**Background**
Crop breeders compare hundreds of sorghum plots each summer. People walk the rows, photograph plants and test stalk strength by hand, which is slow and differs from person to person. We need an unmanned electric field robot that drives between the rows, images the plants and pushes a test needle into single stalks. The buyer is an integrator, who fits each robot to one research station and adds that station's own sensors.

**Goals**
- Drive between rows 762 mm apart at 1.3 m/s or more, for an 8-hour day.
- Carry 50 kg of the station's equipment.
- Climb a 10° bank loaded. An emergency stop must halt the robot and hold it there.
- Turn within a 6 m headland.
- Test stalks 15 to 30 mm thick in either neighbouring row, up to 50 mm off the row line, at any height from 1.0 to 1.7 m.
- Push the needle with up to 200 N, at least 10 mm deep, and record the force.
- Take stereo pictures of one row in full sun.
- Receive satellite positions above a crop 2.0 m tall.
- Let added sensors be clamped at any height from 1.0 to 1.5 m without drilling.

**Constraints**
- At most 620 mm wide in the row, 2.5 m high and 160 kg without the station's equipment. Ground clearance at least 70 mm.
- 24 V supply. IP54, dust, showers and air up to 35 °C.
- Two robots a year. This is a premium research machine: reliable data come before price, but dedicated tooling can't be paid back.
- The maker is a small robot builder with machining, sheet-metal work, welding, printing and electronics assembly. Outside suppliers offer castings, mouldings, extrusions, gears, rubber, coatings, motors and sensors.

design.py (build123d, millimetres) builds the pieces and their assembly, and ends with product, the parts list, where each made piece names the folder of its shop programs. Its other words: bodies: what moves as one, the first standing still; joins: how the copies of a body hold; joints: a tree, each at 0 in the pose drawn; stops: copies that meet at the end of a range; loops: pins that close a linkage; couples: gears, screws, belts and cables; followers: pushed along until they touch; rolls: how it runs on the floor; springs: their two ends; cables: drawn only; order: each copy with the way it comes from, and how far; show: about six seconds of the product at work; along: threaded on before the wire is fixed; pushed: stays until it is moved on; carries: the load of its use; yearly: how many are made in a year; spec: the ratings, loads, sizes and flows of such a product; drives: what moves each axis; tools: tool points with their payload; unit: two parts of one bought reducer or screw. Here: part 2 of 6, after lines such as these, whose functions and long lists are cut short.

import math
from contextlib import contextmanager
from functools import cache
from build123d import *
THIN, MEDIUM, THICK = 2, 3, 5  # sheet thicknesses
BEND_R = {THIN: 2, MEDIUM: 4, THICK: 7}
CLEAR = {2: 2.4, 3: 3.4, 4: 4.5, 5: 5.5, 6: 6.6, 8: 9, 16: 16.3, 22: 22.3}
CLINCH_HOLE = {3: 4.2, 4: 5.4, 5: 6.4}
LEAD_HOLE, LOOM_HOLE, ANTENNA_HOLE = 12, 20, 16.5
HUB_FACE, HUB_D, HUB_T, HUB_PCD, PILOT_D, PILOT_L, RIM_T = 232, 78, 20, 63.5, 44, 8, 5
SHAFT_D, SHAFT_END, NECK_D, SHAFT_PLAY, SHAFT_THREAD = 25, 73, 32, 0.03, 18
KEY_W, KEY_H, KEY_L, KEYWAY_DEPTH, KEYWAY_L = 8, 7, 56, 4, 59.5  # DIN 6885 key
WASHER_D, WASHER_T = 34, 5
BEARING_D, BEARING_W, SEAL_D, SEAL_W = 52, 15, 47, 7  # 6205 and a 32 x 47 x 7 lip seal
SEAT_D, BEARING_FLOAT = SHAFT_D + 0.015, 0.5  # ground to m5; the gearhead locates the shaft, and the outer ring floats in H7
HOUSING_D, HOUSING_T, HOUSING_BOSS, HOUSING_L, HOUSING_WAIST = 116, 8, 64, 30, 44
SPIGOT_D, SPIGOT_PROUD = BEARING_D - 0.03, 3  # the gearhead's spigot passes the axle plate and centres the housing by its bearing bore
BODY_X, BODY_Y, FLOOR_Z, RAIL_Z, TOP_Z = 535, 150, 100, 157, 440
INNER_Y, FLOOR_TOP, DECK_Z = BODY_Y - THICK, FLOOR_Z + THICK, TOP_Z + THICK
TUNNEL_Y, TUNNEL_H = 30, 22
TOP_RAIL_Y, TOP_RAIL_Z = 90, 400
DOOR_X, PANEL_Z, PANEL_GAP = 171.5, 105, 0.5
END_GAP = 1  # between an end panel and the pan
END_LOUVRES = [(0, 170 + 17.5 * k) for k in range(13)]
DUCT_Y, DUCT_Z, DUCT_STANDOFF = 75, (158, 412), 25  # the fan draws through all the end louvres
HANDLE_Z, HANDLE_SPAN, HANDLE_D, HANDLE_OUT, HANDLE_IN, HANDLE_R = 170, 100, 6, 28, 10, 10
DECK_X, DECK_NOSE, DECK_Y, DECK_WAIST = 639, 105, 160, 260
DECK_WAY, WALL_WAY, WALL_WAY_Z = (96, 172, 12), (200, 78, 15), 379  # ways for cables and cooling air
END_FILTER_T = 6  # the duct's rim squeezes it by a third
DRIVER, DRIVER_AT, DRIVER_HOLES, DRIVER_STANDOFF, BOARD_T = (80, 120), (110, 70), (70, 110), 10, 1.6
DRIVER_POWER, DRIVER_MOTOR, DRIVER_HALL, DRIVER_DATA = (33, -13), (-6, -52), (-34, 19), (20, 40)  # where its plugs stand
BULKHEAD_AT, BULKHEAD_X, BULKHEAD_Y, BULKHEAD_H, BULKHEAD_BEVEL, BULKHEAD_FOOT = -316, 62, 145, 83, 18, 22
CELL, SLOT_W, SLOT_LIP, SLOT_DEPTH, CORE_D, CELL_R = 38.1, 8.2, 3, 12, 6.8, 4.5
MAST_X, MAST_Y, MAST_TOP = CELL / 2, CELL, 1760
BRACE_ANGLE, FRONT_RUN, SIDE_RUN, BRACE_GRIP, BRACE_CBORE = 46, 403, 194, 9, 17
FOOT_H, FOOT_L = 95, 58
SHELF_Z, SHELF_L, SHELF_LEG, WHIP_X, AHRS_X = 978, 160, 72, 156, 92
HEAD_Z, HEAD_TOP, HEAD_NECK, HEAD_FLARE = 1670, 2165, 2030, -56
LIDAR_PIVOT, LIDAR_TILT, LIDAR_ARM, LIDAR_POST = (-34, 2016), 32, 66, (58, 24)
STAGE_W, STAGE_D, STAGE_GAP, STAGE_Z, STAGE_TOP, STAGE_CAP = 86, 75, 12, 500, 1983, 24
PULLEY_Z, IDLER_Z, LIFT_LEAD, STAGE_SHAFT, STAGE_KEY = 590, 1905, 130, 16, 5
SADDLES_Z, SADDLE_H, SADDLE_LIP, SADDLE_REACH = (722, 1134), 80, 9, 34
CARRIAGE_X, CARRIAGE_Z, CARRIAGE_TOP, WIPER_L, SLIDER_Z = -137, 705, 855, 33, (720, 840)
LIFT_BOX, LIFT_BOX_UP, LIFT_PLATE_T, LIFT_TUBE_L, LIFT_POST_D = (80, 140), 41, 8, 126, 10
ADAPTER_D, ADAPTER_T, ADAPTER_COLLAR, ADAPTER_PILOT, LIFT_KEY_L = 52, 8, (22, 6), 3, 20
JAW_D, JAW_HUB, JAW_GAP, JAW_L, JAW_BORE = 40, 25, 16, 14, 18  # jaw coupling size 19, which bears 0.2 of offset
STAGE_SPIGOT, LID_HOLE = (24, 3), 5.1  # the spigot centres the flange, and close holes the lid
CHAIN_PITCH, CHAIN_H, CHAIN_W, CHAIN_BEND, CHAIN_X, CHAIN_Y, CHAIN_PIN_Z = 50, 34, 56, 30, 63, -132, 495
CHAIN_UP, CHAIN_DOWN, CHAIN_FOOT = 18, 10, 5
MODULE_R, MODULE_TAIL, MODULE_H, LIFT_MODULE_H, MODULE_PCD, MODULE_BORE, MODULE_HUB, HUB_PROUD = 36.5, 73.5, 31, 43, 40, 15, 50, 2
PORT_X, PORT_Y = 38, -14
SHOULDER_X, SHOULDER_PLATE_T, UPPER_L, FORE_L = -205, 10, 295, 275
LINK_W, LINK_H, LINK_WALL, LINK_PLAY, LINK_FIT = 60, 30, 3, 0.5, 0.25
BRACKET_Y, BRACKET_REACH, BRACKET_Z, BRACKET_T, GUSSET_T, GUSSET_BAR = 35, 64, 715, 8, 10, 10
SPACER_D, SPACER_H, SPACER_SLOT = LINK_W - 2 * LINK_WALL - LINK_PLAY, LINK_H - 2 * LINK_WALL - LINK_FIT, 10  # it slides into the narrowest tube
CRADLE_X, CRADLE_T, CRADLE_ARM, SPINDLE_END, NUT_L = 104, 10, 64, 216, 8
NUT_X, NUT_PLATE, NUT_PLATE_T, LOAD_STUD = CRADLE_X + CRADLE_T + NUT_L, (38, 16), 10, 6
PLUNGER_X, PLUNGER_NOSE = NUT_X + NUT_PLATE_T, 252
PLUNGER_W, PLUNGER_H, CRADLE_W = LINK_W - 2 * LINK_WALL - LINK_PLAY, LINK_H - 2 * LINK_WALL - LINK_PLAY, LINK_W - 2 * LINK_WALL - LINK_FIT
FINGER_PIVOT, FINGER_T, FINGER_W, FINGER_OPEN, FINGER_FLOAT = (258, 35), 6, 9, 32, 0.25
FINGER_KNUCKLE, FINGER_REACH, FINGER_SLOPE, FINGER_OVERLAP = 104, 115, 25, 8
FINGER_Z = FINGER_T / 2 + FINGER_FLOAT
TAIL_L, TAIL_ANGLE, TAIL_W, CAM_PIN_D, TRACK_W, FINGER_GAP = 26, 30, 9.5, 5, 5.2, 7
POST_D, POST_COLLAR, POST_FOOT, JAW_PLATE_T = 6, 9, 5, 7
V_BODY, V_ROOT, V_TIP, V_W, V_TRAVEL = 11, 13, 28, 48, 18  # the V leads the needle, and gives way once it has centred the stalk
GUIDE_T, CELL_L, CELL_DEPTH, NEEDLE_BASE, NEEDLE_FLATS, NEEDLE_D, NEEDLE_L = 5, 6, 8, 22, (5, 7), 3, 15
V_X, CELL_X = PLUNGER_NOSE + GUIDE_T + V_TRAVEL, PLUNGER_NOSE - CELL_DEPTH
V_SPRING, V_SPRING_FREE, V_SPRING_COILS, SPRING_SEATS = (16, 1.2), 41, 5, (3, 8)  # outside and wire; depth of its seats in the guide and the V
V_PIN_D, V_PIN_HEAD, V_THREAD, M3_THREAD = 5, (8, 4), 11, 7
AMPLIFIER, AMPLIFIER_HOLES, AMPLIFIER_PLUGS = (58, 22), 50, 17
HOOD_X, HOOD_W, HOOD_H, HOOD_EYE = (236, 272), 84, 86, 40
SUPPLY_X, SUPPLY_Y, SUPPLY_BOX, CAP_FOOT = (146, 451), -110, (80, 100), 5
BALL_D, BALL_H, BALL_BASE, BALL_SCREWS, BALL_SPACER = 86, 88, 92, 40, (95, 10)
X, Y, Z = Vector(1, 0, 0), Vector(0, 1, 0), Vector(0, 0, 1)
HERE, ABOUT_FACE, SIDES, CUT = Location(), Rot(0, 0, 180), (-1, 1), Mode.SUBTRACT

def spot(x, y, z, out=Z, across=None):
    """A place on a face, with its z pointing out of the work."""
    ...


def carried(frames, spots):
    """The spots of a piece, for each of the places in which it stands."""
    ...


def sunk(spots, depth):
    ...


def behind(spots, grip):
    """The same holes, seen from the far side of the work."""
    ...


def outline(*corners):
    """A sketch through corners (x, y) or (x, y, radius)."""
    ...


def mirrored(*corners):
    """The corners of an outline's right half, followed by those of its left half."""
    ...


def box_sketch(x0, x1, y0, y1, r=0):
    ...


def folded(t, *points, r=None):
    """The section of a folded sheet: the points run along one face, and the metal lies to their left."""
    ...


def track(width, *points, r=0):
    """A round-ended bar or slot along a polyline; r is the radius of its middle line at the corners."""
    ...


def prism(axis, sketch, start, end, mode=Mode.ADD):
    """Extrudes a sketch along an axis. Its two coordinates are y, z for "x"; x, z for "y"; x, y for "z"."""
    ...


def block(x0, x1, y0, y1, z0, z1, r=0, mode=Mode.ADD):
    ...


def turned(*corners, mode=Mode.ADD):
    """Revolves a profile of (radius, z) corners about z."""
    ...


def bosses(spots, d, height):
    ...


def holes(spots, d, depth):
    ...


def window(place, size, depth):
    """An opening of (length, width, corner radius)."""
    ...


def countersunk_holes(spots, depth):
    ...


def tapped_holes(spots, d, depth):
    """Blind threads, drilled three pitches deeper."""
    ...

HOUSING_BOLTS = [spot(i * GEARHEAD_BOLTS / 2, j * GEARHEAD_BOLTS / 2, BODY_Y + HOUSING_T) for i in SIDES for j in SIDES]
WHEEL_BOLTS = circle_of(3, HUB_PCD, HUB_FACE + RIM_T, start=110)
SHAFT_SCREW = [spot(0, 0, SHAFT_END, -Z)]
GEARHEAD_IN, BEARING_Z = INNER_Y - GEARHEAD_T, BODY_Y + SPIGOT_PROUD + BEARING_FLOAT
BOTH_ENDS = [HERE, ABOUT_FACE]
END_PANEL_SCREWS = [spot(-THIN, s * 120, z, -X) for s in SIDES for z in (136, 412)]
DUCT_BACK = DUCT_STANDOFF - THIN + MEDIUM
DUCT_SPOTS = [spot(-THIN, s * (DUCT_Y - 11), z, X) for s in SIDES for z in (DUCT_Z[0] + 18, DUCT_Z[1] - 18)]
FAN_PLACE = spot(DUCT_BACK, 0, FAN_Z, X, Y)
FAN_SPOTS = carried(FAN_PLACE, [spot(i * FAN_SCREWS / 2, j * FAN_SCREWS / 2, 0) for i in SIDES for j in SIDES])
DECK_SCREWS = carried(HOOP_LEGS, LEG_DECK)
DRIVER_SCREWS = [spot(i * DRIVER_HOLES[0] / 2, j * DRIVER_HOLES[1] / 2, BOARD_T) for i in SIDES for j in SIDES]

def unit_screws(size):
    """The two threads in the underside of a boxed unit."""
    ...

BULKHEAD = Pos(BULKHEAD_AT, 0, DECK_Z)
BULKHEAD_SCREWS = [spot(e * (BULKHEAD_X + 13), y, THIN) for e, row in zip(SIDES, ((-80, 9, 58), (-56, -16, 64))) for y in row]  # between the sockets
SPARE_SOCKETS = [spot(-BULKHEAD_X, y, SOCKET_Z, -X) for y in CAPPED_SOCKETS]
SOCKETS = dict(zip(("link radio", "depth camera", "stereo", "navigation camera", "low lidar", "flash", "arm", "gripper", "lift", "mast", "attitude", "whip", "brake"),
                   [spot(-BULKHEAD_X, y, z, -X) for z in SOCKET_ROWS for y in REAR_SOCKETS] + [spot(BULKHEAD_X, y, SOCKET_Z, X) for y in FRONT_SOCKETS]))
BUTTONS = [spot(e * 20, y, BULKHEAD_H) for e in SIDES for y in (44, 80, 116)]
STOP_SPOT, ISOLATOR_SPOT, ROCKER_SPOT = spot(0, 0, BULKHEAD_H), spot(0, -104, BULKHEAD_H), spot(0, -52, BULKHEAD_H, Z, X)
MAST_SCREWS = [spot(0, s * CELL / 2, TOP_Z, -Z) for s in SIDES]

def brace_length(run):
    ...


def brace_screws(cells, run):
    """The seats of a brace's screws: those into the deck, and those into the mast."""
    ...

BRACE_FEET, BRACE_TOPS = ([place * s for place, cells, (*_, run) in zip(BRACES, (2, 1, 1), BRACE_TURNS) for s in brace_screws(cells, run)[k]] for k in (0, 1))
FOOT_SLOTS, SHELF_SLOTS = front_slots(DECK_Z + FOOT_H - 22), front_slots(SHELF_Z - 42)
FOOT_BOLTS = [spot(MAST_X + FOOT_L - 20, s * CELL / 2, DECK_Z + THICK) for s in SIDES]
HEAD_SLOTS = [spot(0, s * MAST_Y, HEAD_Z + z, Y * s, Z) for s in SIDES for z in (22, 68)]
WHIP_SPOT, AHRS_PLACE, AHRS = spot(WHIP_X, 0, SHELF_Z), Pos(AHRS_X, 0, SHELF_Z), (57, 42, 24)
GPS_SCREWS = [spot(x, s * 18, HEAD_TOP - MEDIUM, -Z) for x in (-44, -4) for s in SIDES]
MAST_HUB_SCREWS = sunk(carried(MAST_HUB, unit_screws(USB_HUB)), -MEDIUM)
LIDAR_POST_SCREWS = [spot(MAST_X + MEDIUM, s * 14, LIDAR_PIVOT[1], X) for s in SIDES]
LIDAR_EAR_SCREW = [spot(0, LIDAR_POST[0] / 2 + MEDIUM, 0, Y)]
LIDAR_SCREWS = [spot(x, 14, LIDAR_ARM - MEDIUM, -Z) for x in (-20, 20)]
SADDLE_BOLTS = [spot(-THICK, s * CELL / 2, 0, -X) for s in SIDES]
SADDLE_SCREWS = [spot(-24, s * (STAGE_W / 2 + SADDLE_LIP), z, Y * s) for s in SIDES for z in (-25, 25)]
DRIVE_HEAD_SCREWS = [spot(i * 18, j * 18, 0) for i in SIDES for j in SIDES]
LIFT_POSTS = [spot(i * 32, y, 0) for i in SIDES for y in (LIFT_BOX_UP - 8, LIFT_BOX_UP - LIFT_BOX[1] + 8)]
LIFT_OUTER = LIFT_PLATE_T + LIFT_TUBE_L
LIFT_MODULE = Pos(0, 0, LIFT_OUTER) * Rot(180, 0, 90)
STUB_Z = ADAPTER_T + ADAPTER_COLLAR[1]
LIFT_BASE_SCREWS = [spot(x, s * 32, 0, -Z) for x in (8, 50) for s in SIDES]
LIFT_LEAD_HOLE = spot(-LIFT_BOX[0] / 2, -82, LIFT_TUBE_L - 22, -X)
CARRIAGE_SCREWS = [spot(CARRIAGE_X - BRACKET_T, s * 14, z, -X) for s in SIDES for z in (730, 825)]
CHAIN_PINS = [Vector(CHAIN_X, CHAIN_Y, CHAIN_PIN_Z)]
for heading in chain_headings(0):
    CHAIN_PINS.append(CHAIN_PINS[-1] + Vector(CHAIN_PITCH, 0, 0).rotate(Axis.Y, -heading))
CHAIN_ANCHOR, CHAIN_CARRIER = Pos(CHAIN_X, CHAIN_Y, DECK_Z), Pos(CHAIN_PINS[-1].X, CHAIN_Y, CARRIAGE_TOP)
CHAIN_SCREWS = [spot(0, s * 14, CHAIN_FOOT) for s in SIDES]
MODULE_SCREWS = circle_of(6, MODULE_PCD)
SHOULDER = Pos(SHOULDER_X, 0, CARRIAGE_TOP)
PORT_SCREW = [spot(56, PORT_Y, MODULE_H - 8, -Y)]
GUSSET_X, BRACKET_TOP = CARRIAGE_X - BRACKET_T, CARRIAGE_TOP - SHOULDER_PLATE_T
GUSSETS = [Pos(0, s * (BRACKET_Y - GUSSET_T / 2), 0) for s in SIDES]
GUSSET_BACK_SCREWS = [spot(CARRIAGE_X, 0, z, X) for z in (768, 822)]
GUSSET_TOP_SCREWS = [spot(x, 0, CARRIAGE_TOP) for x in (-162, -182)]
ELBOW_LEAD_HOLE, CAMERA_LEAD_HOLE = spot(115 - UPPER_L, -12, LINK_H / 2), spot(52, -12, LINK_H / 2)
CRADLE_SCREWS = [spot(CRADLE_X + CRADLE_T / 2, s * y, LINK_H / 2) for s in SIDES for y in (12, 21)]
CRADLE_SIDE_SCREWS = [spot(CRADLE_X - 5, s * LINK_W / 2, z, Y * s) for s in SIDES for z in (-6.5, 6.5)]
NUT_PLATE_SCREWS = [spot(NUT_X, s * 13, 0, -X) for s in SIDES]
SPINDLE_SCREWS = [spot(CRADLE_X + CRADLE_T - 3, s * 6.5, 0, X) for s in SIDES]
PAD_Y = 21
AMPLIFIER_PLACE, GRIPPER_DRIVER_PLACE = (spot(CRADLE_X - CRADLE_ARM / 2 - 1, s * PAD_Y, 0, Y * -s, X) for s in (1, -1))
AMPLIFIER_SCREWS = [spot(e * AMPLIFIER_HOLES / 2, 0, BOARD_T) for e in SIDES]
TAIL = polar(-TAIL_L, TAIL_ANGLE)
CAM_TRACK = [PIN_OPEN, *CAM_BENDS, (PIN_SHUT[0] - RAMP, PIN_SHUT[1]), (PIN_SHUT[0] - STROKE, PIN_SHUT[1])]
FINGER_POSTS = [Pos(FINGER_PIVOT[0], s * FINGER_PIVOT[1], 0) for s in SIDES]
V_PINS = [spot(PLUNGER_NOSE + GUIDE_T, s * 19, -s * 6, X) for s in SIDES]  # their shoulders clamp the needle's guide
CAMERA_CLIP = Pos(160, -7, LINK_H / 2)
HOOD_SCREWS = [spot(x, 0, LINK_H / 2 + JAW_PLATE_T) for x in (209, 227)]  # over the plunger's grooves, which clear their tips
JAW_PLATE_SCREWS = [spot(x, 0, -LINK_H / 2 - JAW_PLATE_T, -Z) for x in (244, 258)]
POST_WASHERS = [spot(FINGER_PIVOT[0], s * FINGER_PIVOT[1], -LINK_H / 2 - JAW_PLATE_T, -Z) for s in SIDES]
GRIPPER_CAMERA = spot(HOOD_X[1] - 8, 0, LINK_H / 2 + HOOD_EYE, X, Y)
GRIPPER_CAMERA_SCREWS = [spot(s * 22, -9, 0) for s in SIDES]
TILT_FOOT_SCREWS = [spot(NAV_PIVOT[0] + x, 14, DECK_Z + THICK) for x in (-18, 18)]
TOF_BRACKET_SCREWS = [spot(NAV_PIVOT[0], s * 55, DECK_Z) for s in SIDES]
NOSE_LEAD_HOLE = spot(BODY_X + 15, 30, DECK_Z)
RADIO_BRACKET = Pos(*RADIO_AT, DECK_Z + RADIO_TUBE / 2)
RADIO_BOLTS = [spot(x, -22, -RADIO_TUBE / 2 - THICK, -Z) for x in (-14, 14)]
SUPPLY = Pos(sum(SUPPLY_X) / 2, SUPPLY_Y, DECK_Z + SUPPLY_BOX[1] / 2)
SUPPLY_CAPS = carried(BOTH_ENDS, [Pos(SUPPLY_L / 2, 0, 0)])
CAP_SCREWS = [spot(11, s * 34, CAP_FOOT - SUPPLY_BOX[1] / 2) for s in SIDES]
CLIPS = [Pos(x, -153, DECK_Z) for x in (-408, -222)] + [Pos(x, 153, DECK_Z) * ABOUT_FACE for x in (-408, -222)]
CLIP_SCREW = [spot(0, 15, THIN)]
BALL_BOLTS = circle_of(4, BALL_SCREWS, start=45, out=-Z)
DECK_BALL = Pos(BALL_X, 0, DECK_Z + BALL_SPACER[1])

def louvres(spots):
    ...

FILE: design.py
def make_door_handle():
    low, high = HANDLE_Z, HANDLE_Z + HANDLE_SPAN
    with BuildPart() as handle:
        with BuildLine(Plane.YZ):
            FilletPolyline((HANDLE_IN, low), (-HANDLE_OUT, low), (-HANDLE_OUT, high), (HANDLE_IN, high), radius=HANDLE_R)
        with BuildSketch(Plane((0, HANDLE_IN, low), z_dir=-Y)):
            Circle(HANDLE_D / 2)
        sweep()
    return handle.part


def make_filter_mat():
    """Open-cell foam behind the side louvres"""
    with BuildPart() as mat:
        prism("y", box_sketch(-103, 103, 306, TOP_RAIL_Z - 1, 4), 0, THICK)
    return mat.part


def make_end_filter():
    """Open-cell foam behind the end louvres, through which the cooling air passes"""
    with BuildPart() as mat:
        prism("x", box_sketch(-DUCT_Y - 3, DUCT_Y + 3, DUCT_Z[0] - 3, DUCT_Z[1] + 3, 4), 0, END_FILTER_T)
        holes(sunk(DUCT_SPOTS, -THIN - END_FILTER_T), 5, END_FILTER_T)
    return mat.part


def make_fan_duct():
    """A shallow box over the end louvres, with the fan on its back"""
    (z0, z1), rim = DUCT_Z, END_FILTER_T * 2 / 3
    with BuildPart() as duct:
        prism("x", box_sketch(-DUCT_Y, DUCT_Y, z0, z1, 4), rim, DUCT_BACK)
        prism("x", box_sketch(THIN - DUCT_Y, DUCT_Y - THIN, z0 + THIN, z1 - THIN, 2), rim, DUCT_BACK - MEDIUM, CUT)
        holes([FAN_PLACE], 76, MEDIUM)
        holes(FAN_SPOTS + sunk(DUCT_SPOTS, -THIN - DUCT_BACK), CLEAR[3], MEDIUM)
    return duct.part


END_FOOT, END_SIDE, END_STEP = FLOOR_TOP + END_GAP, INNER_Y - END_GAP, RAIL_Z + END_GAP
END_CORNERS = mirrored((TUNNEL_Y + 3, END_FOOT + TUNNEL_H), (TUNNEL_Y + 3 + TUNNEL_H, END_FOOT), (INNER_Y - BEND_R[THICK], END_FOOT),
                       (END_SIDE, FLOOR_TOP + BEND_R[THICK]), (END_SIDE, END_STEP), (BODY_Y - PANEL_GAP, END_STEP), (BODY_Y - PANEL_GAP, TOP_Z))


def make_end_panel():
    with BuildPart() as panel:
        prism("x", outline(*END_CORNERS), -THIN, 0)
        holes(END_PANEL_SCREWS, CLEAR[5], THIN)
        holes(sunk(DUCT_SPOTS, -THIN), CLINCH_HOLE[3], THIN)
        louvres([spot(-THIN, y, z, -X, -Y) for y, z in END_LOUVRES])
    return panel.part


DECK_M5 = (sunk(carried(BULKHEAD, BULKHEAD_SCREWS), THIN) + sunk(carried(CHAIN_ANCHOR, CHAIN_SCREWS), CHAIN_FOOT)
           + sunk(carried(SUPPLY, carried(SUPPLY_CAPS, CAP_SCREWS)), CAP_FOOT))
DECK_M4 = sunk(carried(CLIPS, CLIP_SCREW), THIN)


def make_deck():
    side = mirrored((DECK_X, DECK_NOSE, 20), (530, DECK_Y, 200), (185, DECK_Y, 130), (80, DECK_WAIST, 190))
    with BuildPart() as deck:
        prism("z", outline(*side, *[(-x, -y, r) for x, y, r in side]), TOP_Z, DECK_Z)
        window(BULKHEAD, DECK_WAY, THICK)
        countersunk_holes(DECK_SCREWS, THICK)
        holes(MAST_SCREWS + sunk(BRACE_FEET, BRACE_GRIP) + sunk(FOOT_BOLTS, THICK), CLEAR[8], THICK)
        holes(sunk(carried(DECK_BALL, BALL_BOLTS), -BALL_SPACER[1] - THICK), CLEAR[6], THICK)
        holes(sunk(TILT_FOOT_SCREWS, THICK) + TOF_BRACKET_SCREWS + carried(RADIO_BRACKET, RADIO_BOLTS), CLEAR[5], THICK)
        holes([NOSE_LEAD_HOLE], LOOM_HOLE, THICK)
        holes(DECK_M5, 5, THICK)
        holes(DECK_M4, 4, THICK)
    return deck.part


BULKHEAD_HALF = [(BULKHEAD_X, THIN), (BULKHEAD_X, BULKHEAD_H - BULKHEAD_BEVEL), (BULKHEAD_X - BULKHEAD_BEVEL, BULKHEAD_H)]


def make_bulkhead():
    with BuildPart() as box:
        prism("y", folded(THIN, *mirrored((BULKHEAD_X + BULKHEAD_FOOT, THIN), *BULKHEAD_HALF)), THIN - BULKHEAD_Y, BULKHEAD_Y - THIN)
        holes(BULKHEAD_SCREWS, CLEAR[5], THIN)
        holes([*SPARE_SOCKETS, *SOCKETS.values(), *BUTTONS], CLEAR[16], THIN)
        holes([STOP_SPOT, ISOLATOR_SPOT], CLEAR[22], THIN)  # 22 mm control-panel holes
        with Locations(ROCKER_SPOT):
            Box(19.2, 12.9, 2 * THIN, mode=CUT)
    return box.part


def make_bulkhead_end():
    """Welded on all round, so that the box sheds rain."""
    with BuildPart() as end:
        prism("y", outline(*mirrored((BULKHEAD_X, 0), *[(*corner, BEND_R[THIN] + THIN) for corner in BULKHEAD_HALF[1:]])), BULKHEAD_Y - THIN, BULKHEAD_Y)
    return end.part


# ---------------------------------------------------------------- wheel drives

SEAT_Z, BORE_DEPTH = BEARING_Z + BEARING_W, SPIGOT_PROUD + BEARING_W + 2 * BEARING_FLOAT
SHAFT_PROFILE = [(0, SHAFT_END), ((SHAFT_D - SHAFT_PLAY) / 2 - 1, SHAFT_END), ((SHAFT_D - SHAFT_PLAY) / 2, SHAFT_END + 1), ((SHAFT_D - SHAFT_PLAY) / 2, BEARING_Z),
                 (SEAT_D / 2, BEARING_Z + 1), (SEAT_D / 2, SEAT_Z), (NECK_D / 2 - 0.5, SEAT_Z), (NECK_D / 2, SEAT_Z + 1.5), (NECK_D / 2, HUB_FACE - HUB_T, 4),
                 (HUB_D / 2 - 1, HUB_FACE - HUB_T), (HUB_D / 2, HUB_FACE - HUB_T + 1), (HUB_D / 2, HUB_FACE - 1), (HUB_D / 2 - 1, HUB_FACE),
                 (PILOT_D / 2, HUB_FACE), (PILOT_D / 2, HUB_FACE + PILOT_L - 1), (PILOT_D / 2 - 1, HUB_FACE + PILOT_L), (0, HUB_FACE + PILOT_L)]


def make_driveshaft():
    with BuildPart() as shaft:
        turned(*SHAFT_PROFILE)
        with BuildSketch(Plane.XZ.offset(KEYWAY_DEPTH - SHAFT_D / 2)):
            with Locations((0, SHAFT_END)):
                SlotOverall(2 * KEYWAY_L, KEY_W, rotation=90)
        extrude(amount=-KEY_H, mode=CUT)
        holes(sunk(WHEEL_BOLTS, RIM_T), 8, HUB_T)
        tapped_holes(SHAFT_SCREW, 8, SHAFT_THREAD)
    return shaft.part


WASHER_PROFILE = [(CLEAR[8] / 2, 0), (WASHER_D / 2, 0), (WASHER_D / 2, WASHER_T - 1), (WASHER_D / 2 - 1, WASHER_T), (CLEAR[8] / 2, WASHER_T)]


def make_end_washer():
    with BuildPart() as washer:
        turned(*WASHER_PROFILE)
    return washer.part


HOUSING_PROFILE = [(BEARING_D / 2 + 0.5, 0), (HOUSING_D / 2, 0), (HOUSING_D / 2, HOUSING_T - 1), (HOUSING_D / 2 - 1, HOUSING_T), (HOUSING_BOSS / 2, HOUSING_T, 2),
                   (HOUSING_BOSS / 2, HOUSING_L - 1), (HOUSING_BOSS / 2 - 1, HOUSING_L), (SEAL_D / 2 + 0.5, HOUSING_L), (SEAL_D / 2, HOUSING_L - 1),
                   (SEAL_D / 2, HOUSING_L - SEAL_W), (HOUSING_WAIST / 2, HOUSING_L - SEAL_W), (HOUSING_WAIST / 2, BORE_DEPTH), (BEARING_D / 2, BORE_DEPTH), (BEARING_D / 2, 0.5)]
HOUSING_HOLES = carried(Pos(0, 0, -BODY_Y), HOUSING_BOLTS)


def make_bearing_housing():
    with BuildPart() as housing:
        turned(*HOUSING_PROFILE)
        holes(HOUSING_HOLES, CLEAR[8], HOUSING_T)
    return housing.part


# ---------------------------------------------------------------- mast

@cache
def slotted_section(cells):
    """A T-slotted extrusion of one or two 1.5 inch cells, with slots for M8 nuts."""
    h, lanes = CELL / 2, [(k - (cells - 1) / 2) * CELL for k in range(cells)]
    slot = outline(*mirrored((SLOT_W / 2, h + 1), (SLOT_W / 2, h - SLOT_LIP), (9.6, h - SLOT_LIP), (9.6, h - 6), (3.6, h - SLOT_DEPTH)))
    faces = [Pos(0, y) * Rot(0, 0, turn) for y in lanes for turn in (90, -90)] + [Pos(0, lanes[-1]), Pos(0, lanes[0]) * ABOUT_FACE]
    with BuildSketch() as section:
        RectangleRounded(CELL, cells * CELL, CELL_R)
        with Locations(*faces):
            add(slot, mode=CUT)
        with Locations(*[(0, y) for y in lanes]):
            Circle(CORE_D / 2, mode=CUT)
        if cells == 2:
            add(outline(*mirrored((3.6, -12), (10, -5.6), (15.5, -5.6), (15.5, 5.6), (10, 5.6), (3.6, 12))), mode=CUT)
    return section.face()


MAST_THREADS, MAST_THREAD = [spot(s.position.X, s.position.Y, 0, -Z) for s in MAST_SCREWS], 24


def make_mast():
    with BuildPart() as mast:
        extrude(slotted_section(2), amount=MAST_TOP - DECK_Z, dir=Z)
        holes(MAST_THREADS, 8, MAST_THREAD)
    return mast.part


def brace(cells, run):
    """A length of slotted section, mitred to the deck and to the mast, with counterbored screw seats."""
    length, foot, top = brace_length(run), CELL / math.tan(math.radians(BRACE_ANGLE)), CELL * math.tan(math.radians(BRACE_ANGLE))
    seats = sum(brace_screws(cells, run), [])
    prism("z", slotted_section(cells), -CELL, length + CELL)
    prism("y", outline((-CELL, foot), (CELL, -foot), (CELL, length + top), (-CELL, length - top)), -2 * CELL, 2 * CELL, Mode.INTERSECT)
    holes(seats, CLEAR[8], BRACE_GRIP + 1)
    holes(sunk(seats, -CELL), BRACE_CBORE, CELL)


def make_front_brace():
    with BuildPart() as strut:
        brace(2, FRONT_RUN)
    return strut.part


def make_side_brace():
    with BuildPart() as strut:
        brace(1, SIDE_RUN)
    return strut.part


def make_mast_foot():
    with BuildPart() as foot:
        prism("y", folded(THICK, (MAST_X, DECK_Z + FOOT_H), (MAST_X, DECK_Z), (MAST_X + FOOT_L, DECK_Z)), -MAST_Y, MAST_Y)
        holes(sunk(FOOT_SLOTS, -THICK) + FOOT_BOLTS, CLEAR[8], THICK)
    return foot.part


AHRS_SCREWS = sunk(carried(AHRS_PLACE, unit_screws(AHRS)), -THICK)


def make_antenna_shelf():
    with BuildPart() as shelf:
        prism("y", folded(THICK, (MAST_X + SHELF_L, SHELF_Z), (MAST_X, SHELF_Z), (MAST_X, SHELF_Z - SHELF_LEG)), -MAST_Y, MAST_Y)
        holes(sunk(SHELF_SLOTS, -THICK), CLEAR[8], THICK)
        holes([WHIP_SPOT], CLEAR[16], THICK)
        holes(AHRS_SCREWS, CLEAR[4], THICK)
    return shelf.part


def make_mast_head():
    """A channel that slips over the mast; its cheeks flare out under the receiver's table."""
    x, y, top = MAST_X + MEDIUM, MAST_Y + MEDIUM, HEAD_TOP - MEDIUM - BEND_R[MEDIUM] - 1
    cheek = outline((x, HEAD_Z), (x, top), (12, top), (12, HEAD_TOP), (HEAD_FLARE, HEAD_TOP, 3), (HEAD_FLARE, HEAD_TOP - 10), (-MAST_X, HEAD_NECK + 55, 200), (-MAST_X, HEAD_Z, 3))
    table = MAST_Y - BEND_R[MEDIUM] - 2
    with BuildPart() as head:
        prism("z", folded(MEDIUM, (HEAD_FLARE, -y), (x, -y), (x, y), (HEAD_FLARE, y)), HEAD_Z, HEAD_TOP)
        prism("y", cheek, -y, y, Mode.INTERSECT)
        prism("y", folded(MEDIUM, (x, top - 10), (x, HEAD_TOP), (HEAD_FLARE, HEAD_TOP)), -table, table)
        prism("y", outline((-22, 2144, 3), (4, 2144, 3), (4, 2078, 3)), -y, y, CUT)
        with BuildSketch(Plane.YZ.offset(MAST_X)):
            with Locations(*[(0, 1778 + 24 * k) for k in range(9)], (0, 2052)):
                SlotOverall(24, 7)
            with Locations((0, 2106)):
                SlotOverall(46, 22, rotation=90)
        extrude(amount=MEDIUM, mode=CUT)
        holes(sunk(HEAD_SLOTS, -MEDIUM), CLEAR[8], MEDIUM)
        holes(carried(BOTH_ENDS, MAST_HUB_SCREWS), CLEAR[4], MEDIUM)
        holes(GPS_SCREWS, CLEAR[4], MEDIUM)
        holes(LIDAR_POST_SCREWS, CLEAR[5], MEDIUM)
    return head.part


POST_REACH, LIDAR_POST_THREAD = MAST_X - LIDAR_PIVOT[0], 11
LIDAR_POST_SIDE = outline((POST_REACH, -LIDAR_POST[1] / 2), (POST_REACH, LIDAR_POST[1] / 2), *[(-LIDAR_POST[1] / 2, s * LIDAR_POST[1] / 2, LIDAR_POST[1] / 2) for s in (1, -1)])
LIDAR_POST_THREADS = [spot(0, s * LIDAR_POST[0] / 2, 0, Y * s) for s in SIDES] + [spot(POST_REACH, s.position.Y, 0, X) for s in LIDAR_POST_SCREWS]


def make_lidar_post():
    with BuildPart() as post:
        prism("y", LIDAR_POST_SIDE, -LIDAR_POST[0] / 2, LIDAR_POST[0] / 2)
        tapped_holes(LIDAR_POST_THREADS, 5, LIDAR_POST_THREAD)
    return post.part


def make_lidar_ear():
    y = LIDAR_POST[0] / 2 + MEDIUM
    side = outline(*mirrored((15, -13, 12), (15, LIDAR_ARM - 24, 6), (30, LIDAR_ARM - 16), (30, LIDAR_ARM)))
    with BuildPart() as ear:
        prism("x", folded(MEDIUM, (y, -15), (y, LIDAR_ARM), (4, LIDAR_ARM)), -30, 30)
        prism("y", side, 0, y, Mode.INTERSECT)
        holes(LIDAR_EAR_SCREW, CLEAR[5], MEDIUM)
        holes(LIDAR_SCREWS, CLEAR[3], MEDIUM)
    return ear.part


# ---------------------------------------------------------------- lift

SADDLE_Y, SADDLE_SEAT, SADDLE_CBORE = STAGE_W / 2 + SADDLE_LIP, STAGE_W / 2 + 0.05, 15


def make_stage_saddle():
    with BuildPart() as saddle:
        block(-SADDLE_REACH, 0, -SADDLE_Y, SADDLE_Y, -SADDLE_H / 2, SADDLE_H / 2)
        block(-SADDLE_REACH, -STAGE_GAP, -SADDLE_SEAT, SADDLE_SEAT, -SADDLE_H / 2, SADDLE_H / 2, mode=CUT)
        holes(SADDLE_BOLTS, CLEAR[8], STAGE_GAP)
        holes(sunk(SADDLE_BOLTS, -STAGE_GAP), SADDLE_CBORE, STAGE_GAP)
        countersunk_holes(SADDLE_SCREWS, SADDLE_LIP)
    return saddle.part


LIFT_OUTLINE = (-LIFT_BOX[0] / 2, LIFT_BOX[0] / 2, LIFT_BOX_UP - LIFT_BOX[1], LIFT_BOX_UP)
LIFT_FLANGE_SUNK = behind(LIFT_POSTS, 0)
LIFT_MODULE_SCREWS = carried(LIFT_MODULE, behind(MODULE_SCREWS, LIFT_PLATE_T))


def make_lift_flange():
    with BuildPart() as plate:
        block(*LIFT_OUTLINE, 0, LIFT_PLATE_T, 1)
        holes([spot(0, 0, LIFT_PLATE_T)], STAGE_SPIGOT[0], LIFT_PLATE_T)
        holes(sunk(DRIVE_HEAD_SCREWS, -LIFT_PLATE_T), CLEAR[5], LIFT_PLATE_T)
        countersunk_holes(LIFT_FLANGE_SUNK, LIFT_PLATE_T)
    return plate.part


LIFT_LID_SCREWS = carried(LIFT_MODULE, sunk(LIFT_BASE_SCREWS, -LIFT_PLATE_T))
LIFT_LID_SMALL = carried(Pos(0, 0, -LIFT_OUTER), LIFT_LID_SCREWS)
LIFT_LID_HOLES = sunk(LIFT_POSTS, -LIFT_PLATE_T) + carried(Pos(0, 0, -LIFT_OUTER), LIFT_MODULE_SCREWS)


def make_lift_lid():
    with BuildPart() as plate:
        block(*LIFT_OUTLINE, 0, LIFT_PLATE_T, 1)
        holes(LIFT_LID_HOLES, LID_HOLE, LIFT_PLATE_T)
        holes(LIFT_LID_SMALL, CLEAR[4], LIFT_PLATE_T)
    return plate.part


def make_lift_case():
    x0, x1, y0, y1 = LIFT_OUTLINE
    with BuildPart() as case:
        block(x0, x1, y0, y1, 0, LIFT_TUBE_L)
        block(x0 + THIN, x1 - THIN, y0 + THIN, y1 - THIN, 0, LIFT_TUBE_L, mode=CUT)
        holes([LIFT_LEAD_HOLE], LEAD_HOLE, THIN)
    return case.part


LIFT_POST_THREAD = 10  # deep


def make_lift_post():
    with BuildPart() as post:
        bosses([HERE], LIFT_POST_D, LIFT_TUBE_L)
        chamfer(post.edges().filter_by(GeomType.CIRCLE), 0.5)
        tapped_holes([spot(0, 0, 0, -Z), spot(0, 0, LIFT_TUBE_L)], 5, LIFT_POST_THREAD)
    return post.part


STUB_R, STUB_END, PILOT_R = STAGE_SHAFT / 2 - 0.01, STUB_Z + JAW_HUB, MODULE_BORE / 2 - 0.015
ADAPTER_PROFILE = [(0, -ADAPTER_PILOT), (PILOT_R - 0.5, -ADAPTER_PILOT), (PILOT_R, 0.5 - ADAPTER_PILOT), (PILOT_R, 0), (ADAPTER_D / 2, 0), (ADAPTER_D / 2, ADAPTER_T - 0.5),
                   (ADAPTER_D / 2 - 0.5, ADAPTER_T), (ADAPTER_COLLAR[0] / 2, ADAPTER_T, 1), (ADAPTER_COLLAR[0] / 2, STUB_Z), (STUB_R, STUB_Z), (STUB_R, STUB_END - 0.5),
                   (STUB_R - 0.5, STUB_END), (0, STUB_END)]
HUB_KEYWAY, STUB_KEYWAY = STAGE_SHAFT / 2 + 2.3, STAGE_SHAFT / 2 - 3  # DIN 6885 keyways for a 5 x 5 key, from the axis


def make_lift_adapter():
    """Gives the lift module a keyed shaft end; its pilot runs true in the module's bore"""
    with BuildPart() as adapter:
        turned(*ADAPTER_PROFILE)
        prism("x", track(STAGE_KEY, (0, STUB_END - LIFT_KEY_L), (0, STUB_END + STAGE_KEY)), STUB_KEYWAY, STAGE_SHAFT / 2, CUT)
        holes(sunk(MODULE_SCREWS, -ADAPTER_T), CLEAR[5], ADAPTER_T)
    return adapter.part


def make_carriage_plate():
    with BuildPart() as plate:
        prism("x", box_sketch(-BRACKET_Y, BRACKET_Y, BRACKET_Z, BRACKET_TOP, 1), GUSSET_X, CARRIAGE_X)
        holes(CARRIAGE_SCREWS, CLEAR[6], BRACKET_T)
        countersunk_holes(carried(GUSSETS, GUSSET_BACK_SCREWS), BRACKET_T)
    return plate.part


GUSSET_THREADS = sunk(GUSSET_BACK_SCREWS, BRACKET_T) + sunk(GUSSET_TOP_SCREWS, SHOULDER_PLATE_T)


def make_arm_gusset():
    """An open triangle between the carriage plate and the shoulder plate."""
    tip, inner, under = CARRIAGE_X - BRACKET_REACH, GUSSET_X - GUSSET_BAR, BRACKET_TOP - GUSSET_BAR
    with BuildPart() as gusset:
        with BuildSketch(Plane.XZ):
            add(outline((GUSSET_X, BRACKET_Z), (GUSSET_X, BRACKET_TOP), (tip, BRACKET_TOP), (tip, under + 4, 3), (inner + 2, BRACKET_Z, 2)))
            add(outline((inner, under, 3), (tip + 10, under, 3), (inner, BRACKET_Z + 27, 2)), mode=CUT)
        extrude(amount=GUSSET_T / 2, both=True)
        holes(GUSSET_THREADS, 5, GUSSET_BAR)
    return gusset.part


SHOULDER_PLATE_THREADS = carried(SHOULDER.inverse() * CHAIN_CARRIER, sunk(CHAIN_SCREWS, CHAIN_FOOT))
SHOULDER_PLATE_SUNK = carried(SHOULDER.inverse(), carried(GUSSETS, GUSSET_TOP_SCREWS))


def make_shoulder_plate():
    r, saddle, chain = MODULE_R, CARRIAGE_X - SHOULDER_X, CHAIN_PINS[-1].X - SHOULDER_X
    end = CHAIN_Y - CHAIN_W / 2 - 4
    with BuildPart() as plate:
        prism("z", outline((saddle, r, 3), (-r, r, r), (-r, -r, r), (chain - 30, -r, 25), (chain - 30, end, 6), (chain + 22, end, 6), (chain + 22, -70, 10), (saddle, -52, 10)), -SHOULDER_PLATE_T, 0)
        holes([HERE], MODULE_BORE + 3, SHOULDER_PLATE_T)
        holes(MODULE_SCREWS, CLEAR[5], SHOULDER_PLATE_T)
        holes(SHOULDER_PLATE_THREADS, 5, SHOULDER_PLATE_T)
        countersunk_holes(SHOULDER_PLATE_SUNK, SHOULDER_PLATE_T)
    return plate.part


# ---------------------------------------------------------------- arm

def link_tube(x0, x1, r0, r1):
    """A rectangular tube along x whose ends are rounded about the joints."""
    y, z = LINK_W / 2, LINK_H / 2
    prism("z", outline((x0, -y, r0), (x1, -y, r1), (x1, y, r1), (x0, y, r0)), -z, z)
    block(x0, x1, LINK_WALL - y, y - LINK_WALL, LINK_WALL - z, z - LINK_WALL, mode=CUT)


SHOULDER_SCREWS, ELBOW_SCREWS = (carried(Pos(x, 0, LINK_H / 2), MODULE_SCREWS) for x in (0, -UPPER_L))
JOINT_BORE, ELBOW_BORE = spot(0, 0, -LINK_H / 2, -Z), spot(-UPPER_L, 0, LINK_H / 2)


def make_upper_arm():
    r = LINK_W / 2
    with BuildPart() as link:
        link_tube(-UPPER_L - r, r, r, r)
        holes(SHOULDER_SCREWS + ELBOW_SCREWS, CLEAR[5], LINK_H)
        holes([JOINT_BORE, ELBOW_BORE], MODULE_BORE, LINK_WALL)
        holes([ELBOW_LEAD_HOLE], LEAD_HOLE, LINK_WALL)
    return link.part


TAIL_SLOT_X = 224
CLIP_THREAD = [CAMERA_CLIP * spot(0, 8, 0)]
FOREARM_THREADS = sunk(HOOD_SCREWS + JAW_PLATE_SCREWS, JAW_PLATE_T) + CLIP_THREAD

def make_forearm():
    r = LINK_W / 2
    with BuildPart() as link:
        link_tube(-r, FORE_L, r, 0)
        for s in SIDES:
            prism("y", track(FINGER_GAP, (TAIL_SLOT_X, s * FINGER_Z), (FORE_L + 10, s * FINGER_Z)), 0, s * r, CUT)
        holes(SHOULDER_SCREWS, CLEAR[5], LINK_H)
        holes([JOINT_BORE], MODULE_BORE, LINK_WALL)
        holes([CAMERA_LEAD_HOLE], LEAD_HOLE, LINK_WALL)
        holes(CRADLE_SCREWS + CRADLE_SIDE_SCREWS, CLEAR[3], LINK_WALL)
        holes(FOREARM_THREADS, 3, LINK_WALL)
    return link.part


def make_link_spacer():
    """Fills a link's end, so that the joint screws don't crush the tube; the slot lets the cables turn into the link"""
    with BuildPart() as spacer:
        with BuildSketch():
            Circle(SPACER_D / 2)
            Circle(MODULE_BORE / 2, mode=CUT)
            Rectangle(SPACER_D, SPACER_SLOT, align=(Align.MIN, Align.CENTER), mode=CUT)
        extrude(amount=SPACER_H)
        holes(sunk(MODULE_SCREWS, -SPACER_H), CLEAR[5], SPACER_H)
    return spacer.part


def make_port_cover():
    x0, x1, y0 = PORT_X + 0.3, MODULE_TAIL, -MODULE_R
    with BuildPart() as cover:
        prism("z", outline((x0, PORT_Y), (x0, y0), (x1, y0, 6), (x1, PORT_Y)), 0.5, MODULE_H - 0.5)
        block(x0 + 2, x1 + 1, y0 + 4, PORT_Y, 2.5, MODULE_H - 13, mode=CUT)
        holes(sunk(PORT_SCREW, -4), CLEAR[3], 4)
        holes(sunk(PORT_SCREW, -MODULE_R), 6.5, MODULE_R - 4)
    return cover.part


# ---------------------------------------------------------------- gripper

PAD_T, PAD_SEAT = CRADLE_W / 2 - PAD_Y, 2.2  # the boards' screws come from outside, with their heads sunk
CRADLE_PADS = behind(carried([AMPLIFIER_PLACE, GRIPPER_DRIVER_PLACE], AMPLIFIER_SCREWS), BOARD_T + PAD_T)
CRADLE_SIDE_THREADS = sunk(CRADLE_SIDE_SCREWS, (LINK_W - CRADLE_W) / 2)
CRADLE_THREADS, CRADLE_BORE = sunk(CRADLE_SCREWS, LINK_WALL), [spot(CRADLE_X + CRADLE_T, 0, 0, X)]
SPINDLE_WAY, SPINDLE_SEAT = 6, (4.2, 3)  # the hole for the ball screw; across and depth of its screws' seats
LEAD_WAY, LEAD_DEPTH, LEAD_NOTCH_Y, TIP_WAY = 4, 3, 6.5, 1  # the upper groove takes the load cell's lead; the lower one is only this deep
LOOP_X, LOOP_Y, LEAD_Z = 210, 12, (PLUNGER_H - LEAD_DEPTH) / 2  # the pocket in which that lead rolls
CRADLE_Z = (-PLUNGER_H / 2, LINK_H / 2 - LINK_WALL)  # its screws draw it against the tube's upper wall


@cache
def cradle_plan():
    """A bridge for the motor, with two arms whose pads carry the boards"""
    x0, x1, y, web = CRADLE_X - CRADLE_ARM, CRADLE_X + CRADLE_T, CRADLE_W / 2, PAD_Y + 3
    half = [(x1, y), (x0, y), (x0, PAD_Y), (x0 + 10, PAD_Y), (x0 + 13, web, 4), (CRADLE_X - 14, web, 4), (CRADLE_X - 11, PAD_Y), (CRADLE_X, PAD_Y, 3.5)]
    return outline(*half, *[(c[0], -c[1], *c[2:]) for c in reversed(half)])


def make_motor_cradle():
    low, top = CRADLE_Z
    with BuildPart() as cradle:
        prism("z", cradle_plan(), low, top)
        block(CRADLE_X, CRADLE_X + CRADLE_T, LEAD_NOTCH_Y - LEAD_WAY / 2, LEAD_NOTCH_Y + LEAD_WAY / 2, top - LEAD_DEPTH, top, mode=CUT)
        holes(CRADLE_BORE, SPINDLE_WAY, CRADLE_T)
        holes(SPINDLE_SCREWS, CLEAR[2], CRADLE_T)
        holes(sunk(SPINDLE_SCREWS, -SPINDLE_SEAT[1]), *SPINDLE_SEAT)
        tapped_holes(CRADLE_THREADS, 3, M3_THREAD)
        holes(CRADLE_PADS, CLEAR[2], PAD_T)
        holes(CRADLE_PADS, SPINDLE_SEAT[0], PAD_SEAT)
        holes(CRADLE_SIDE_THREADS, 3, PAD_T + 1)
    return cradle.part


NUT_SEAT = [spot(NUT_X, 0, 0, -X)]


def make_nut_plate():
    """Gives the ball nut's M10 x 1 stud a thread in metal, and pushes the plunger"""
    w, h = (v / 2 for v in NUT_PLATE)
    with BuildPart() as plate:
        prism("x", box_sketch(-w, w, -h, h, 3), NUT_X, PLUNGER_X)
        holes(NUT_SEAT, 10, NUT_PLATE_T)
        holes(NUT_PLATE_SCREWS, CLEAR[3], NUT_PLATE_T)
    return plate.part


PLUNGER_BORE, PLUNGER_THREADS = sunk(NUT_SEAT, NUT_PLATE_T), sunk(NUT_PLATE_SCREWS, NUT_PLATE_T)
PLUNGER_BORE_D, PLUNGER_BORE_DEPTH, GROOVE_X, GROOVE_Y = 8, SPINDLE_END - PLUNGER_X + 3, 149, 7
CELL_SEAT, CELL_POCKET, CELL_BORE = [spot(CELL_X, 0, 0, X)], [spot(PLUNGER_NOSE, 0, 0, X, Y)], 10.5
V_PIN_THREADS, PLUNGER_THREAD, LEAD_DROP_X = sunk(V_PINS, GUIDE_T), 9, CELL_X + CELL_L / 2


def cam_track(side):
    return track(TRACK_W, *[(x, side * y) for x, y in CAM_TRACK], r=12)


def make_plunger():
    """The finger tails run in its side grooves, and their pins in its two greased cam tracks"""
    y, h = PLUNGER_W / 2, PLUNGER_H / 2
    with BuildPart() as plunger:
        block(PLUNGER_X, PLUNGER_NOSE, -y, y, -h, h)
        for s in SIDES:
            prism("y", track(FINGER_GAP, (GROOVE_X, s * FINGER_Z), (PLUNGER_NOSE + 10, s * FINGER_Z)), s * GROOVE_Y, s * y, CUT)
            prism("z", cam_track(s), -h, h, CUT)
        block(PLUNGER_X - 10, LOOP_X, -LOOP_Y, LOOP_Y, h - LEAD_DEPTH, h, 5, CUT)
        block(PLUNGER_X, PLUNGER_NOSE, -LEAD_WAY / 2, LEAD_WAY / 2, h - LEAD_DEPTH, h, mode=CUT)
        block(PLUNGER_X, PLUNGER_NOSE, -LEAD_WAY / 2, LEAD_WAY / 2, -h, TIP_WAY - h, mode=CUT)
        holes(PLUNGER_BORE, PLUNGER_BORE_D, PLUNGER_BORE_DEPTH)
        holes(CELL_POCKET, CELL_BORE, CELL_DEPTH)
        tapped_holes(CELL_SEAT + PLUNGER_THREADS, 3, PLUNGER_THREAD)
        tapped_holes(V_PIN_THREADS, 4, V_THREAD)
        prism("z", track(LEAD_WAY, (LEAD_DROP_X, 0), (PLUNGER_NOSE + LEAD_WAY, 0)), CELL_BORE / 2 - 1, h, CUT)
    return plunger.part


GUIDE_SEAT, GUIDE_BORE, GUIDE_PIN_HOLE, SPRING_SEAT_D = [spot(PLUNGER_NOSE + GUIDE_T, 0, 0, X)], 2 * NEEDLE_D + 0.1, 4.1, V_SPRING[0] + 0.5
GUIDE_FACE = box_sketch(-V_W / 2, V_W / 2, -PLUNGER_H / 2 + 0.5, PLUNGER_H / 2 - 0.5, 2)


FINGER_WAY_Y = 14  # the guide and the V are slotted this far in at each finger's level


def finger_ways(x0, x1):
    for s in SIDES:
        prism("x", track(FINGER_GAP, (s * FINGER_WAY_Y, s * FINGER_Z), (s * V_W, s * FINGER_Z)), x0, x1, CUT)


def make_needle_guide():
    """Takes the needle's side loads off the load cell, and seats the V's spring"""
    with BuildPart() as guide:
        prism("x", GUIDE_FACE, PLUNGER_NOSE, PLUNGER_NOSE + GUIDE_T)
        finger_ways(PLUNGER_NOSE, PLUNGER_NOSE + GUIDE_T)
        holes(GUIDE_SEAT, GUIDE_BORE, GUIDE_T)
        holes(GUIDE_SEAT, SPRING_SEAT_D, SPRING_SEATS[0])
        holes(V_PINS, GUIDE_PIN_HOLE, GUIDE_T)
    return guide.part


V_PLAN = outline((V_X, -V_W / 2), (V_X + V_TIP, -V_W / 2), (V_X + V_TIP, 2 - V_W / 2), (V_X + V_ROOT - 1, 0, 6), (V_X + V_TIP, V_W / 2 - 2), (V_X + V_TIP, V_W / 2), (V_X, V_W / 2))
V_BACK, V_PIN_SEATS, V_GAP = [spot(V_X, 0, 0, -X)], sunk(V_PINS, -V_TRAVEL - V_BODY), 2 * FINGER_Z + FINGER_GAP
V_BORE, V_PIN_BORE, V_SEAT_D = 2 * NEEDLE_D + 0.5, V_PIN_D + 0.1, V_PIN_HEAD[0] + 0.5


def make_v_block():
    """Slides on two pins and centres the stalk ahead of the needle; the fingers pass between its two leaves."""
    h = PLUNGER_H / 2
    with BuildPart() as vee:
        prism("z", V_PLAN, -h, h)
        block(V_X + V_BODY, V_X + V_TIP, -V_W / 2, V_W / 2, -V_GAP / 2, V_GAP / 2, mode=CUT)
        finger_ways(V_X, V_X + V_BODY)
        holes(V_BACK, V_BORE, V_TIP)
        holes(V_BACK, SPRING_SEAT_D, SPRING_SEATS[1])
        holes(V_PIN_SEATS, V_PIN_BORE, V_BODY)
        holes(sunk(V_PIN_SEATS, -V_TIP), V_SEAT_D, V_TIP)
    return vee.part


V_SPRING_L, V_SPRING_PLACE = V_TRAVEL + sum(SPRING_SEATS), sunk(GUIDE_SEAT, SPRING_SEATS[0])[0]


def make_v_spring():
    """13 N at rest and 34 N at the end of the V's travel"""
    with BuildPart() as spring:
        bosses([HERE], V_SPRING[0], V_SPRING_L)
        Hole(V_SPRING[0] / 2 - V_SPRING[1])
    return spring.part


@cache
def finger_plan():
    hook = (FINGER_REACH, (FINGER_KNUCKLE - FINGER_REACH) / math.tan(math.radians(FINGER_SLOPE)))
    with BuildSketch() as plan:
        add(track(FINGER_W, (0, 0), (FINGER_KNUCKLE, 0), hook, (FINGER_REACH, -FINGER_PIVOT[1] - FINGER_OVERLAP), r=12))
        add(track(TAIL_W, (0, 0), TAIL))
        Circle(POST_COLLAR / 2 + 2.5)
        fillet(plan.vertices().filter_by(lambda v: abs(math.hypot(v.X, v.Y) - POST_COLLAR / 2 - 2.5) < 0.01 and abs(v.Y) > 0.1), 4)
    return plan.face()


FINGER_BORE, PIN_BORE = POST_D, CAM_PIN_D + 0.03  # the cam pin slips in on the bench, with retaining compound


def make_finger():
    with BuildPart() as finger:
        prism("z", finger_plan(), -FINGER_T / 2, FINGER_T / 2)
        holes([spot(0, 0, FINGER_T / 2)], FINGER_BORE, FINGER_T)
        holes([spot(*TAIL, FINGER_T / 2)], PIN_BORE, FINGER_T)
    return finger.part


FINGER_PLAY, POST_TOP, POST_END = 0.05, LINK_H / 2 + JAW_PLATE_T - 1, 0.5 - LINK_H / 2 - JAW_PLATE_T
PIVOT_R, PIVOT_Z, FOOT_R = (POST_D - FINGER_PLAY) / 2, -2 * FINGER_Z, (POST_FOOT - FINGER_PLAY) / 2
POST_PROFILE = [(0, POST_END), (FOOT_R - 0.3, POST_END), (FOOT_R, POST_END + 0.3), (FOOT_R, -LINK_H / 2), (POST_COLLAR / 2, -LINK_H / 2), (POST_COLLAR / 2, PIVOT_Z),
                (PIVOT_R, PIVOT_Z), (PIVOT_R, POST_TOP - 0.5), (PIVOT_R - 0.5, POST_TOP), (0, POST_TOP)]


def make_finger_post():
    """Both its ends stand in reamed holes."""
    with BuildPart() as post:
        turned(*POST_PROFILE)
        tapped_holes([spot(0, 0, POST_END, -Z)], 3, M3_THREAD)
    return post.part


SLEEVE_L, FINGER_SPACER_L = LINK_H / 2 - 2 * FINGER_Z, 2 * FINGER_Z  # the spacer fills the other finger's level


def post_ring(length):
    turned((POST_D / 2, 0), (POST_COLLAR / 2, 0), (POST_COLLAR / 2, length), (POST_D / 2, length))


def make_finger_sleeve():
    with BuildPart() as sleeve:
        post_ring(SLEEVE_L)
    return sleeve.part


def make_finger_spacer():
    with BuildPart() as spacer:
        post_ring(FINGER_SPACER_L)
    return spacer.part


NEEDLE_PROFILE = [(0, 0), (NEEDLE_D, 0), (NEEDLE_D, NEEDLE_BASE - 0.5), (NEEDLE_D - 0.5, NEEDLE_BASE), (NEEDLE_D / 2, NEEDLE_BASE), (NEEDLE_D / 2, NEEDLE_BASE + NEEDLE_L - 4),
                  (0.3, NEEDLE_BASE + NEEDLE_L), (0, NEEDLE_BASE + NEEDLE_L)]
NEEDLE_THREAD = 4.5  # deep


def make_needle():
    """A 5 mm spanner takes its flats once the V is off."""
    across, length = NEEDLE_FLATS
    with BuildPart() as needle:
        turned(*NEEDLE_PROFILE)
        for s in SIDES:
            block(-NEEDLE_D, NEEDLE_D, s * across / 2, s * NEEDLE_D, NEEDLE_BASE - length, NEEDLE_BASE, mode=CUT)
        tapped_holes([spot(0, 0, 0, -Z)], 3, NEEDLE_THREAD)
    return needle.part


POST_SEATS = behind(FINGER_POSTS, -LINK_H / 2)


def make_camera_hood():
    """The gripper's upper plate, with the hood and visor of its stereo camera."""
    (x0, x1), y, z0 = HOOD_X, HOOD_W / 2, LINK_H / 2
    eye, top = z0 + HOOD_EYE, z0 + HOOD_H
    with BuildPart() as hood:
        prism("z", outline((202, -22, 5), (x0 - 8, -22), (x0, -y), (FORE_L + 2, -y, 4), (FORE_L + 2, y, 4), (x0, y), (x0 - 8, 22), (202, 22, 5)), z0, z0 + JAW_PLATE_T)
        prism("x", outline(*mirrored((y, z0), (y, top - 26), (y - 20, top))), x0, x1)
        prism("y", outline((x0, top - 28), (x1 - 2, top), (x0, top)), -y, y, CUT)
        prism("x", outline(*mirrored((y - 3, z0 + 10), (y - 3, top - 28), (y - 21, top - 4))), x1 - 5, x1, CUT)
        prism("x", box_sketch(3 - y, y - 3, z0 + 10, eye + 14, 3), x0, x1 - 8, CUT)
        holes(carried(GRIPPER_CAMERA, [spot(s * 15, 0, 3) for s in SIDES]), 15, 3)
        holes(carried(GRIPPER_CAMERA, sunk(GRIPPER_CAMERA_SCREWS, -3)), CLEAR[2], 3)
        holes(HOOD_SCREWS, CLEAR[3], JAW_PLATE_T)
        holes(POST_SEATS, POST_D, JAW_PLATE_T)
    return hood.part


def make_jaw_plate():
    with BuildPart() as plate:
        block(238, FORE_L + 2, -HOOD_W / 2, HOOD_W / 2, -LINK_H / 2 - JAW_PLATE_T, -LINK_H / 2, 4)
        holes(JAW_PLATE_SCREWS, CLEAR[3], JAW_PLATE_T)
        holes(POST_WASHERS, POST_FOOT, JAW_PLATE_T)
    return plate.part


def make_amplifier_board():
    with BuildPart() as board:
        with BuildSketch():
            Rectangle(*AMPLIFIER)
        extrude(amount=BOARD_T)
        holes(AMPLIFIER_SCREWS, 2.2, BOARD_T)
    return board.part


def make_wheel_driver():
    with BuildPart() as board:
        with BuildSketch():
            Rectangle(*DRIVER)
        extrude(amount=BOARD_T)
        holes(DRIVER_SCREWS, 3.2, BOARD_T)
        holes([spot(DRIVER_DATA[0] + 3.6, DRIVER_DATA[1] + s * 5.7, BOARD_T) for s in SIDES], 3.2, BOARD_T)  # pegs of the RJ45 socket
    return board.part


# ---------------------------------------------------------------- sensor mounts

TILT_PIN_D, TILT_THREAD = 8, 11  # shoulder screw of ISO 7379 form
TILT_ROOM = 0.5  # under its head, for the scatter of the sheet and its coat
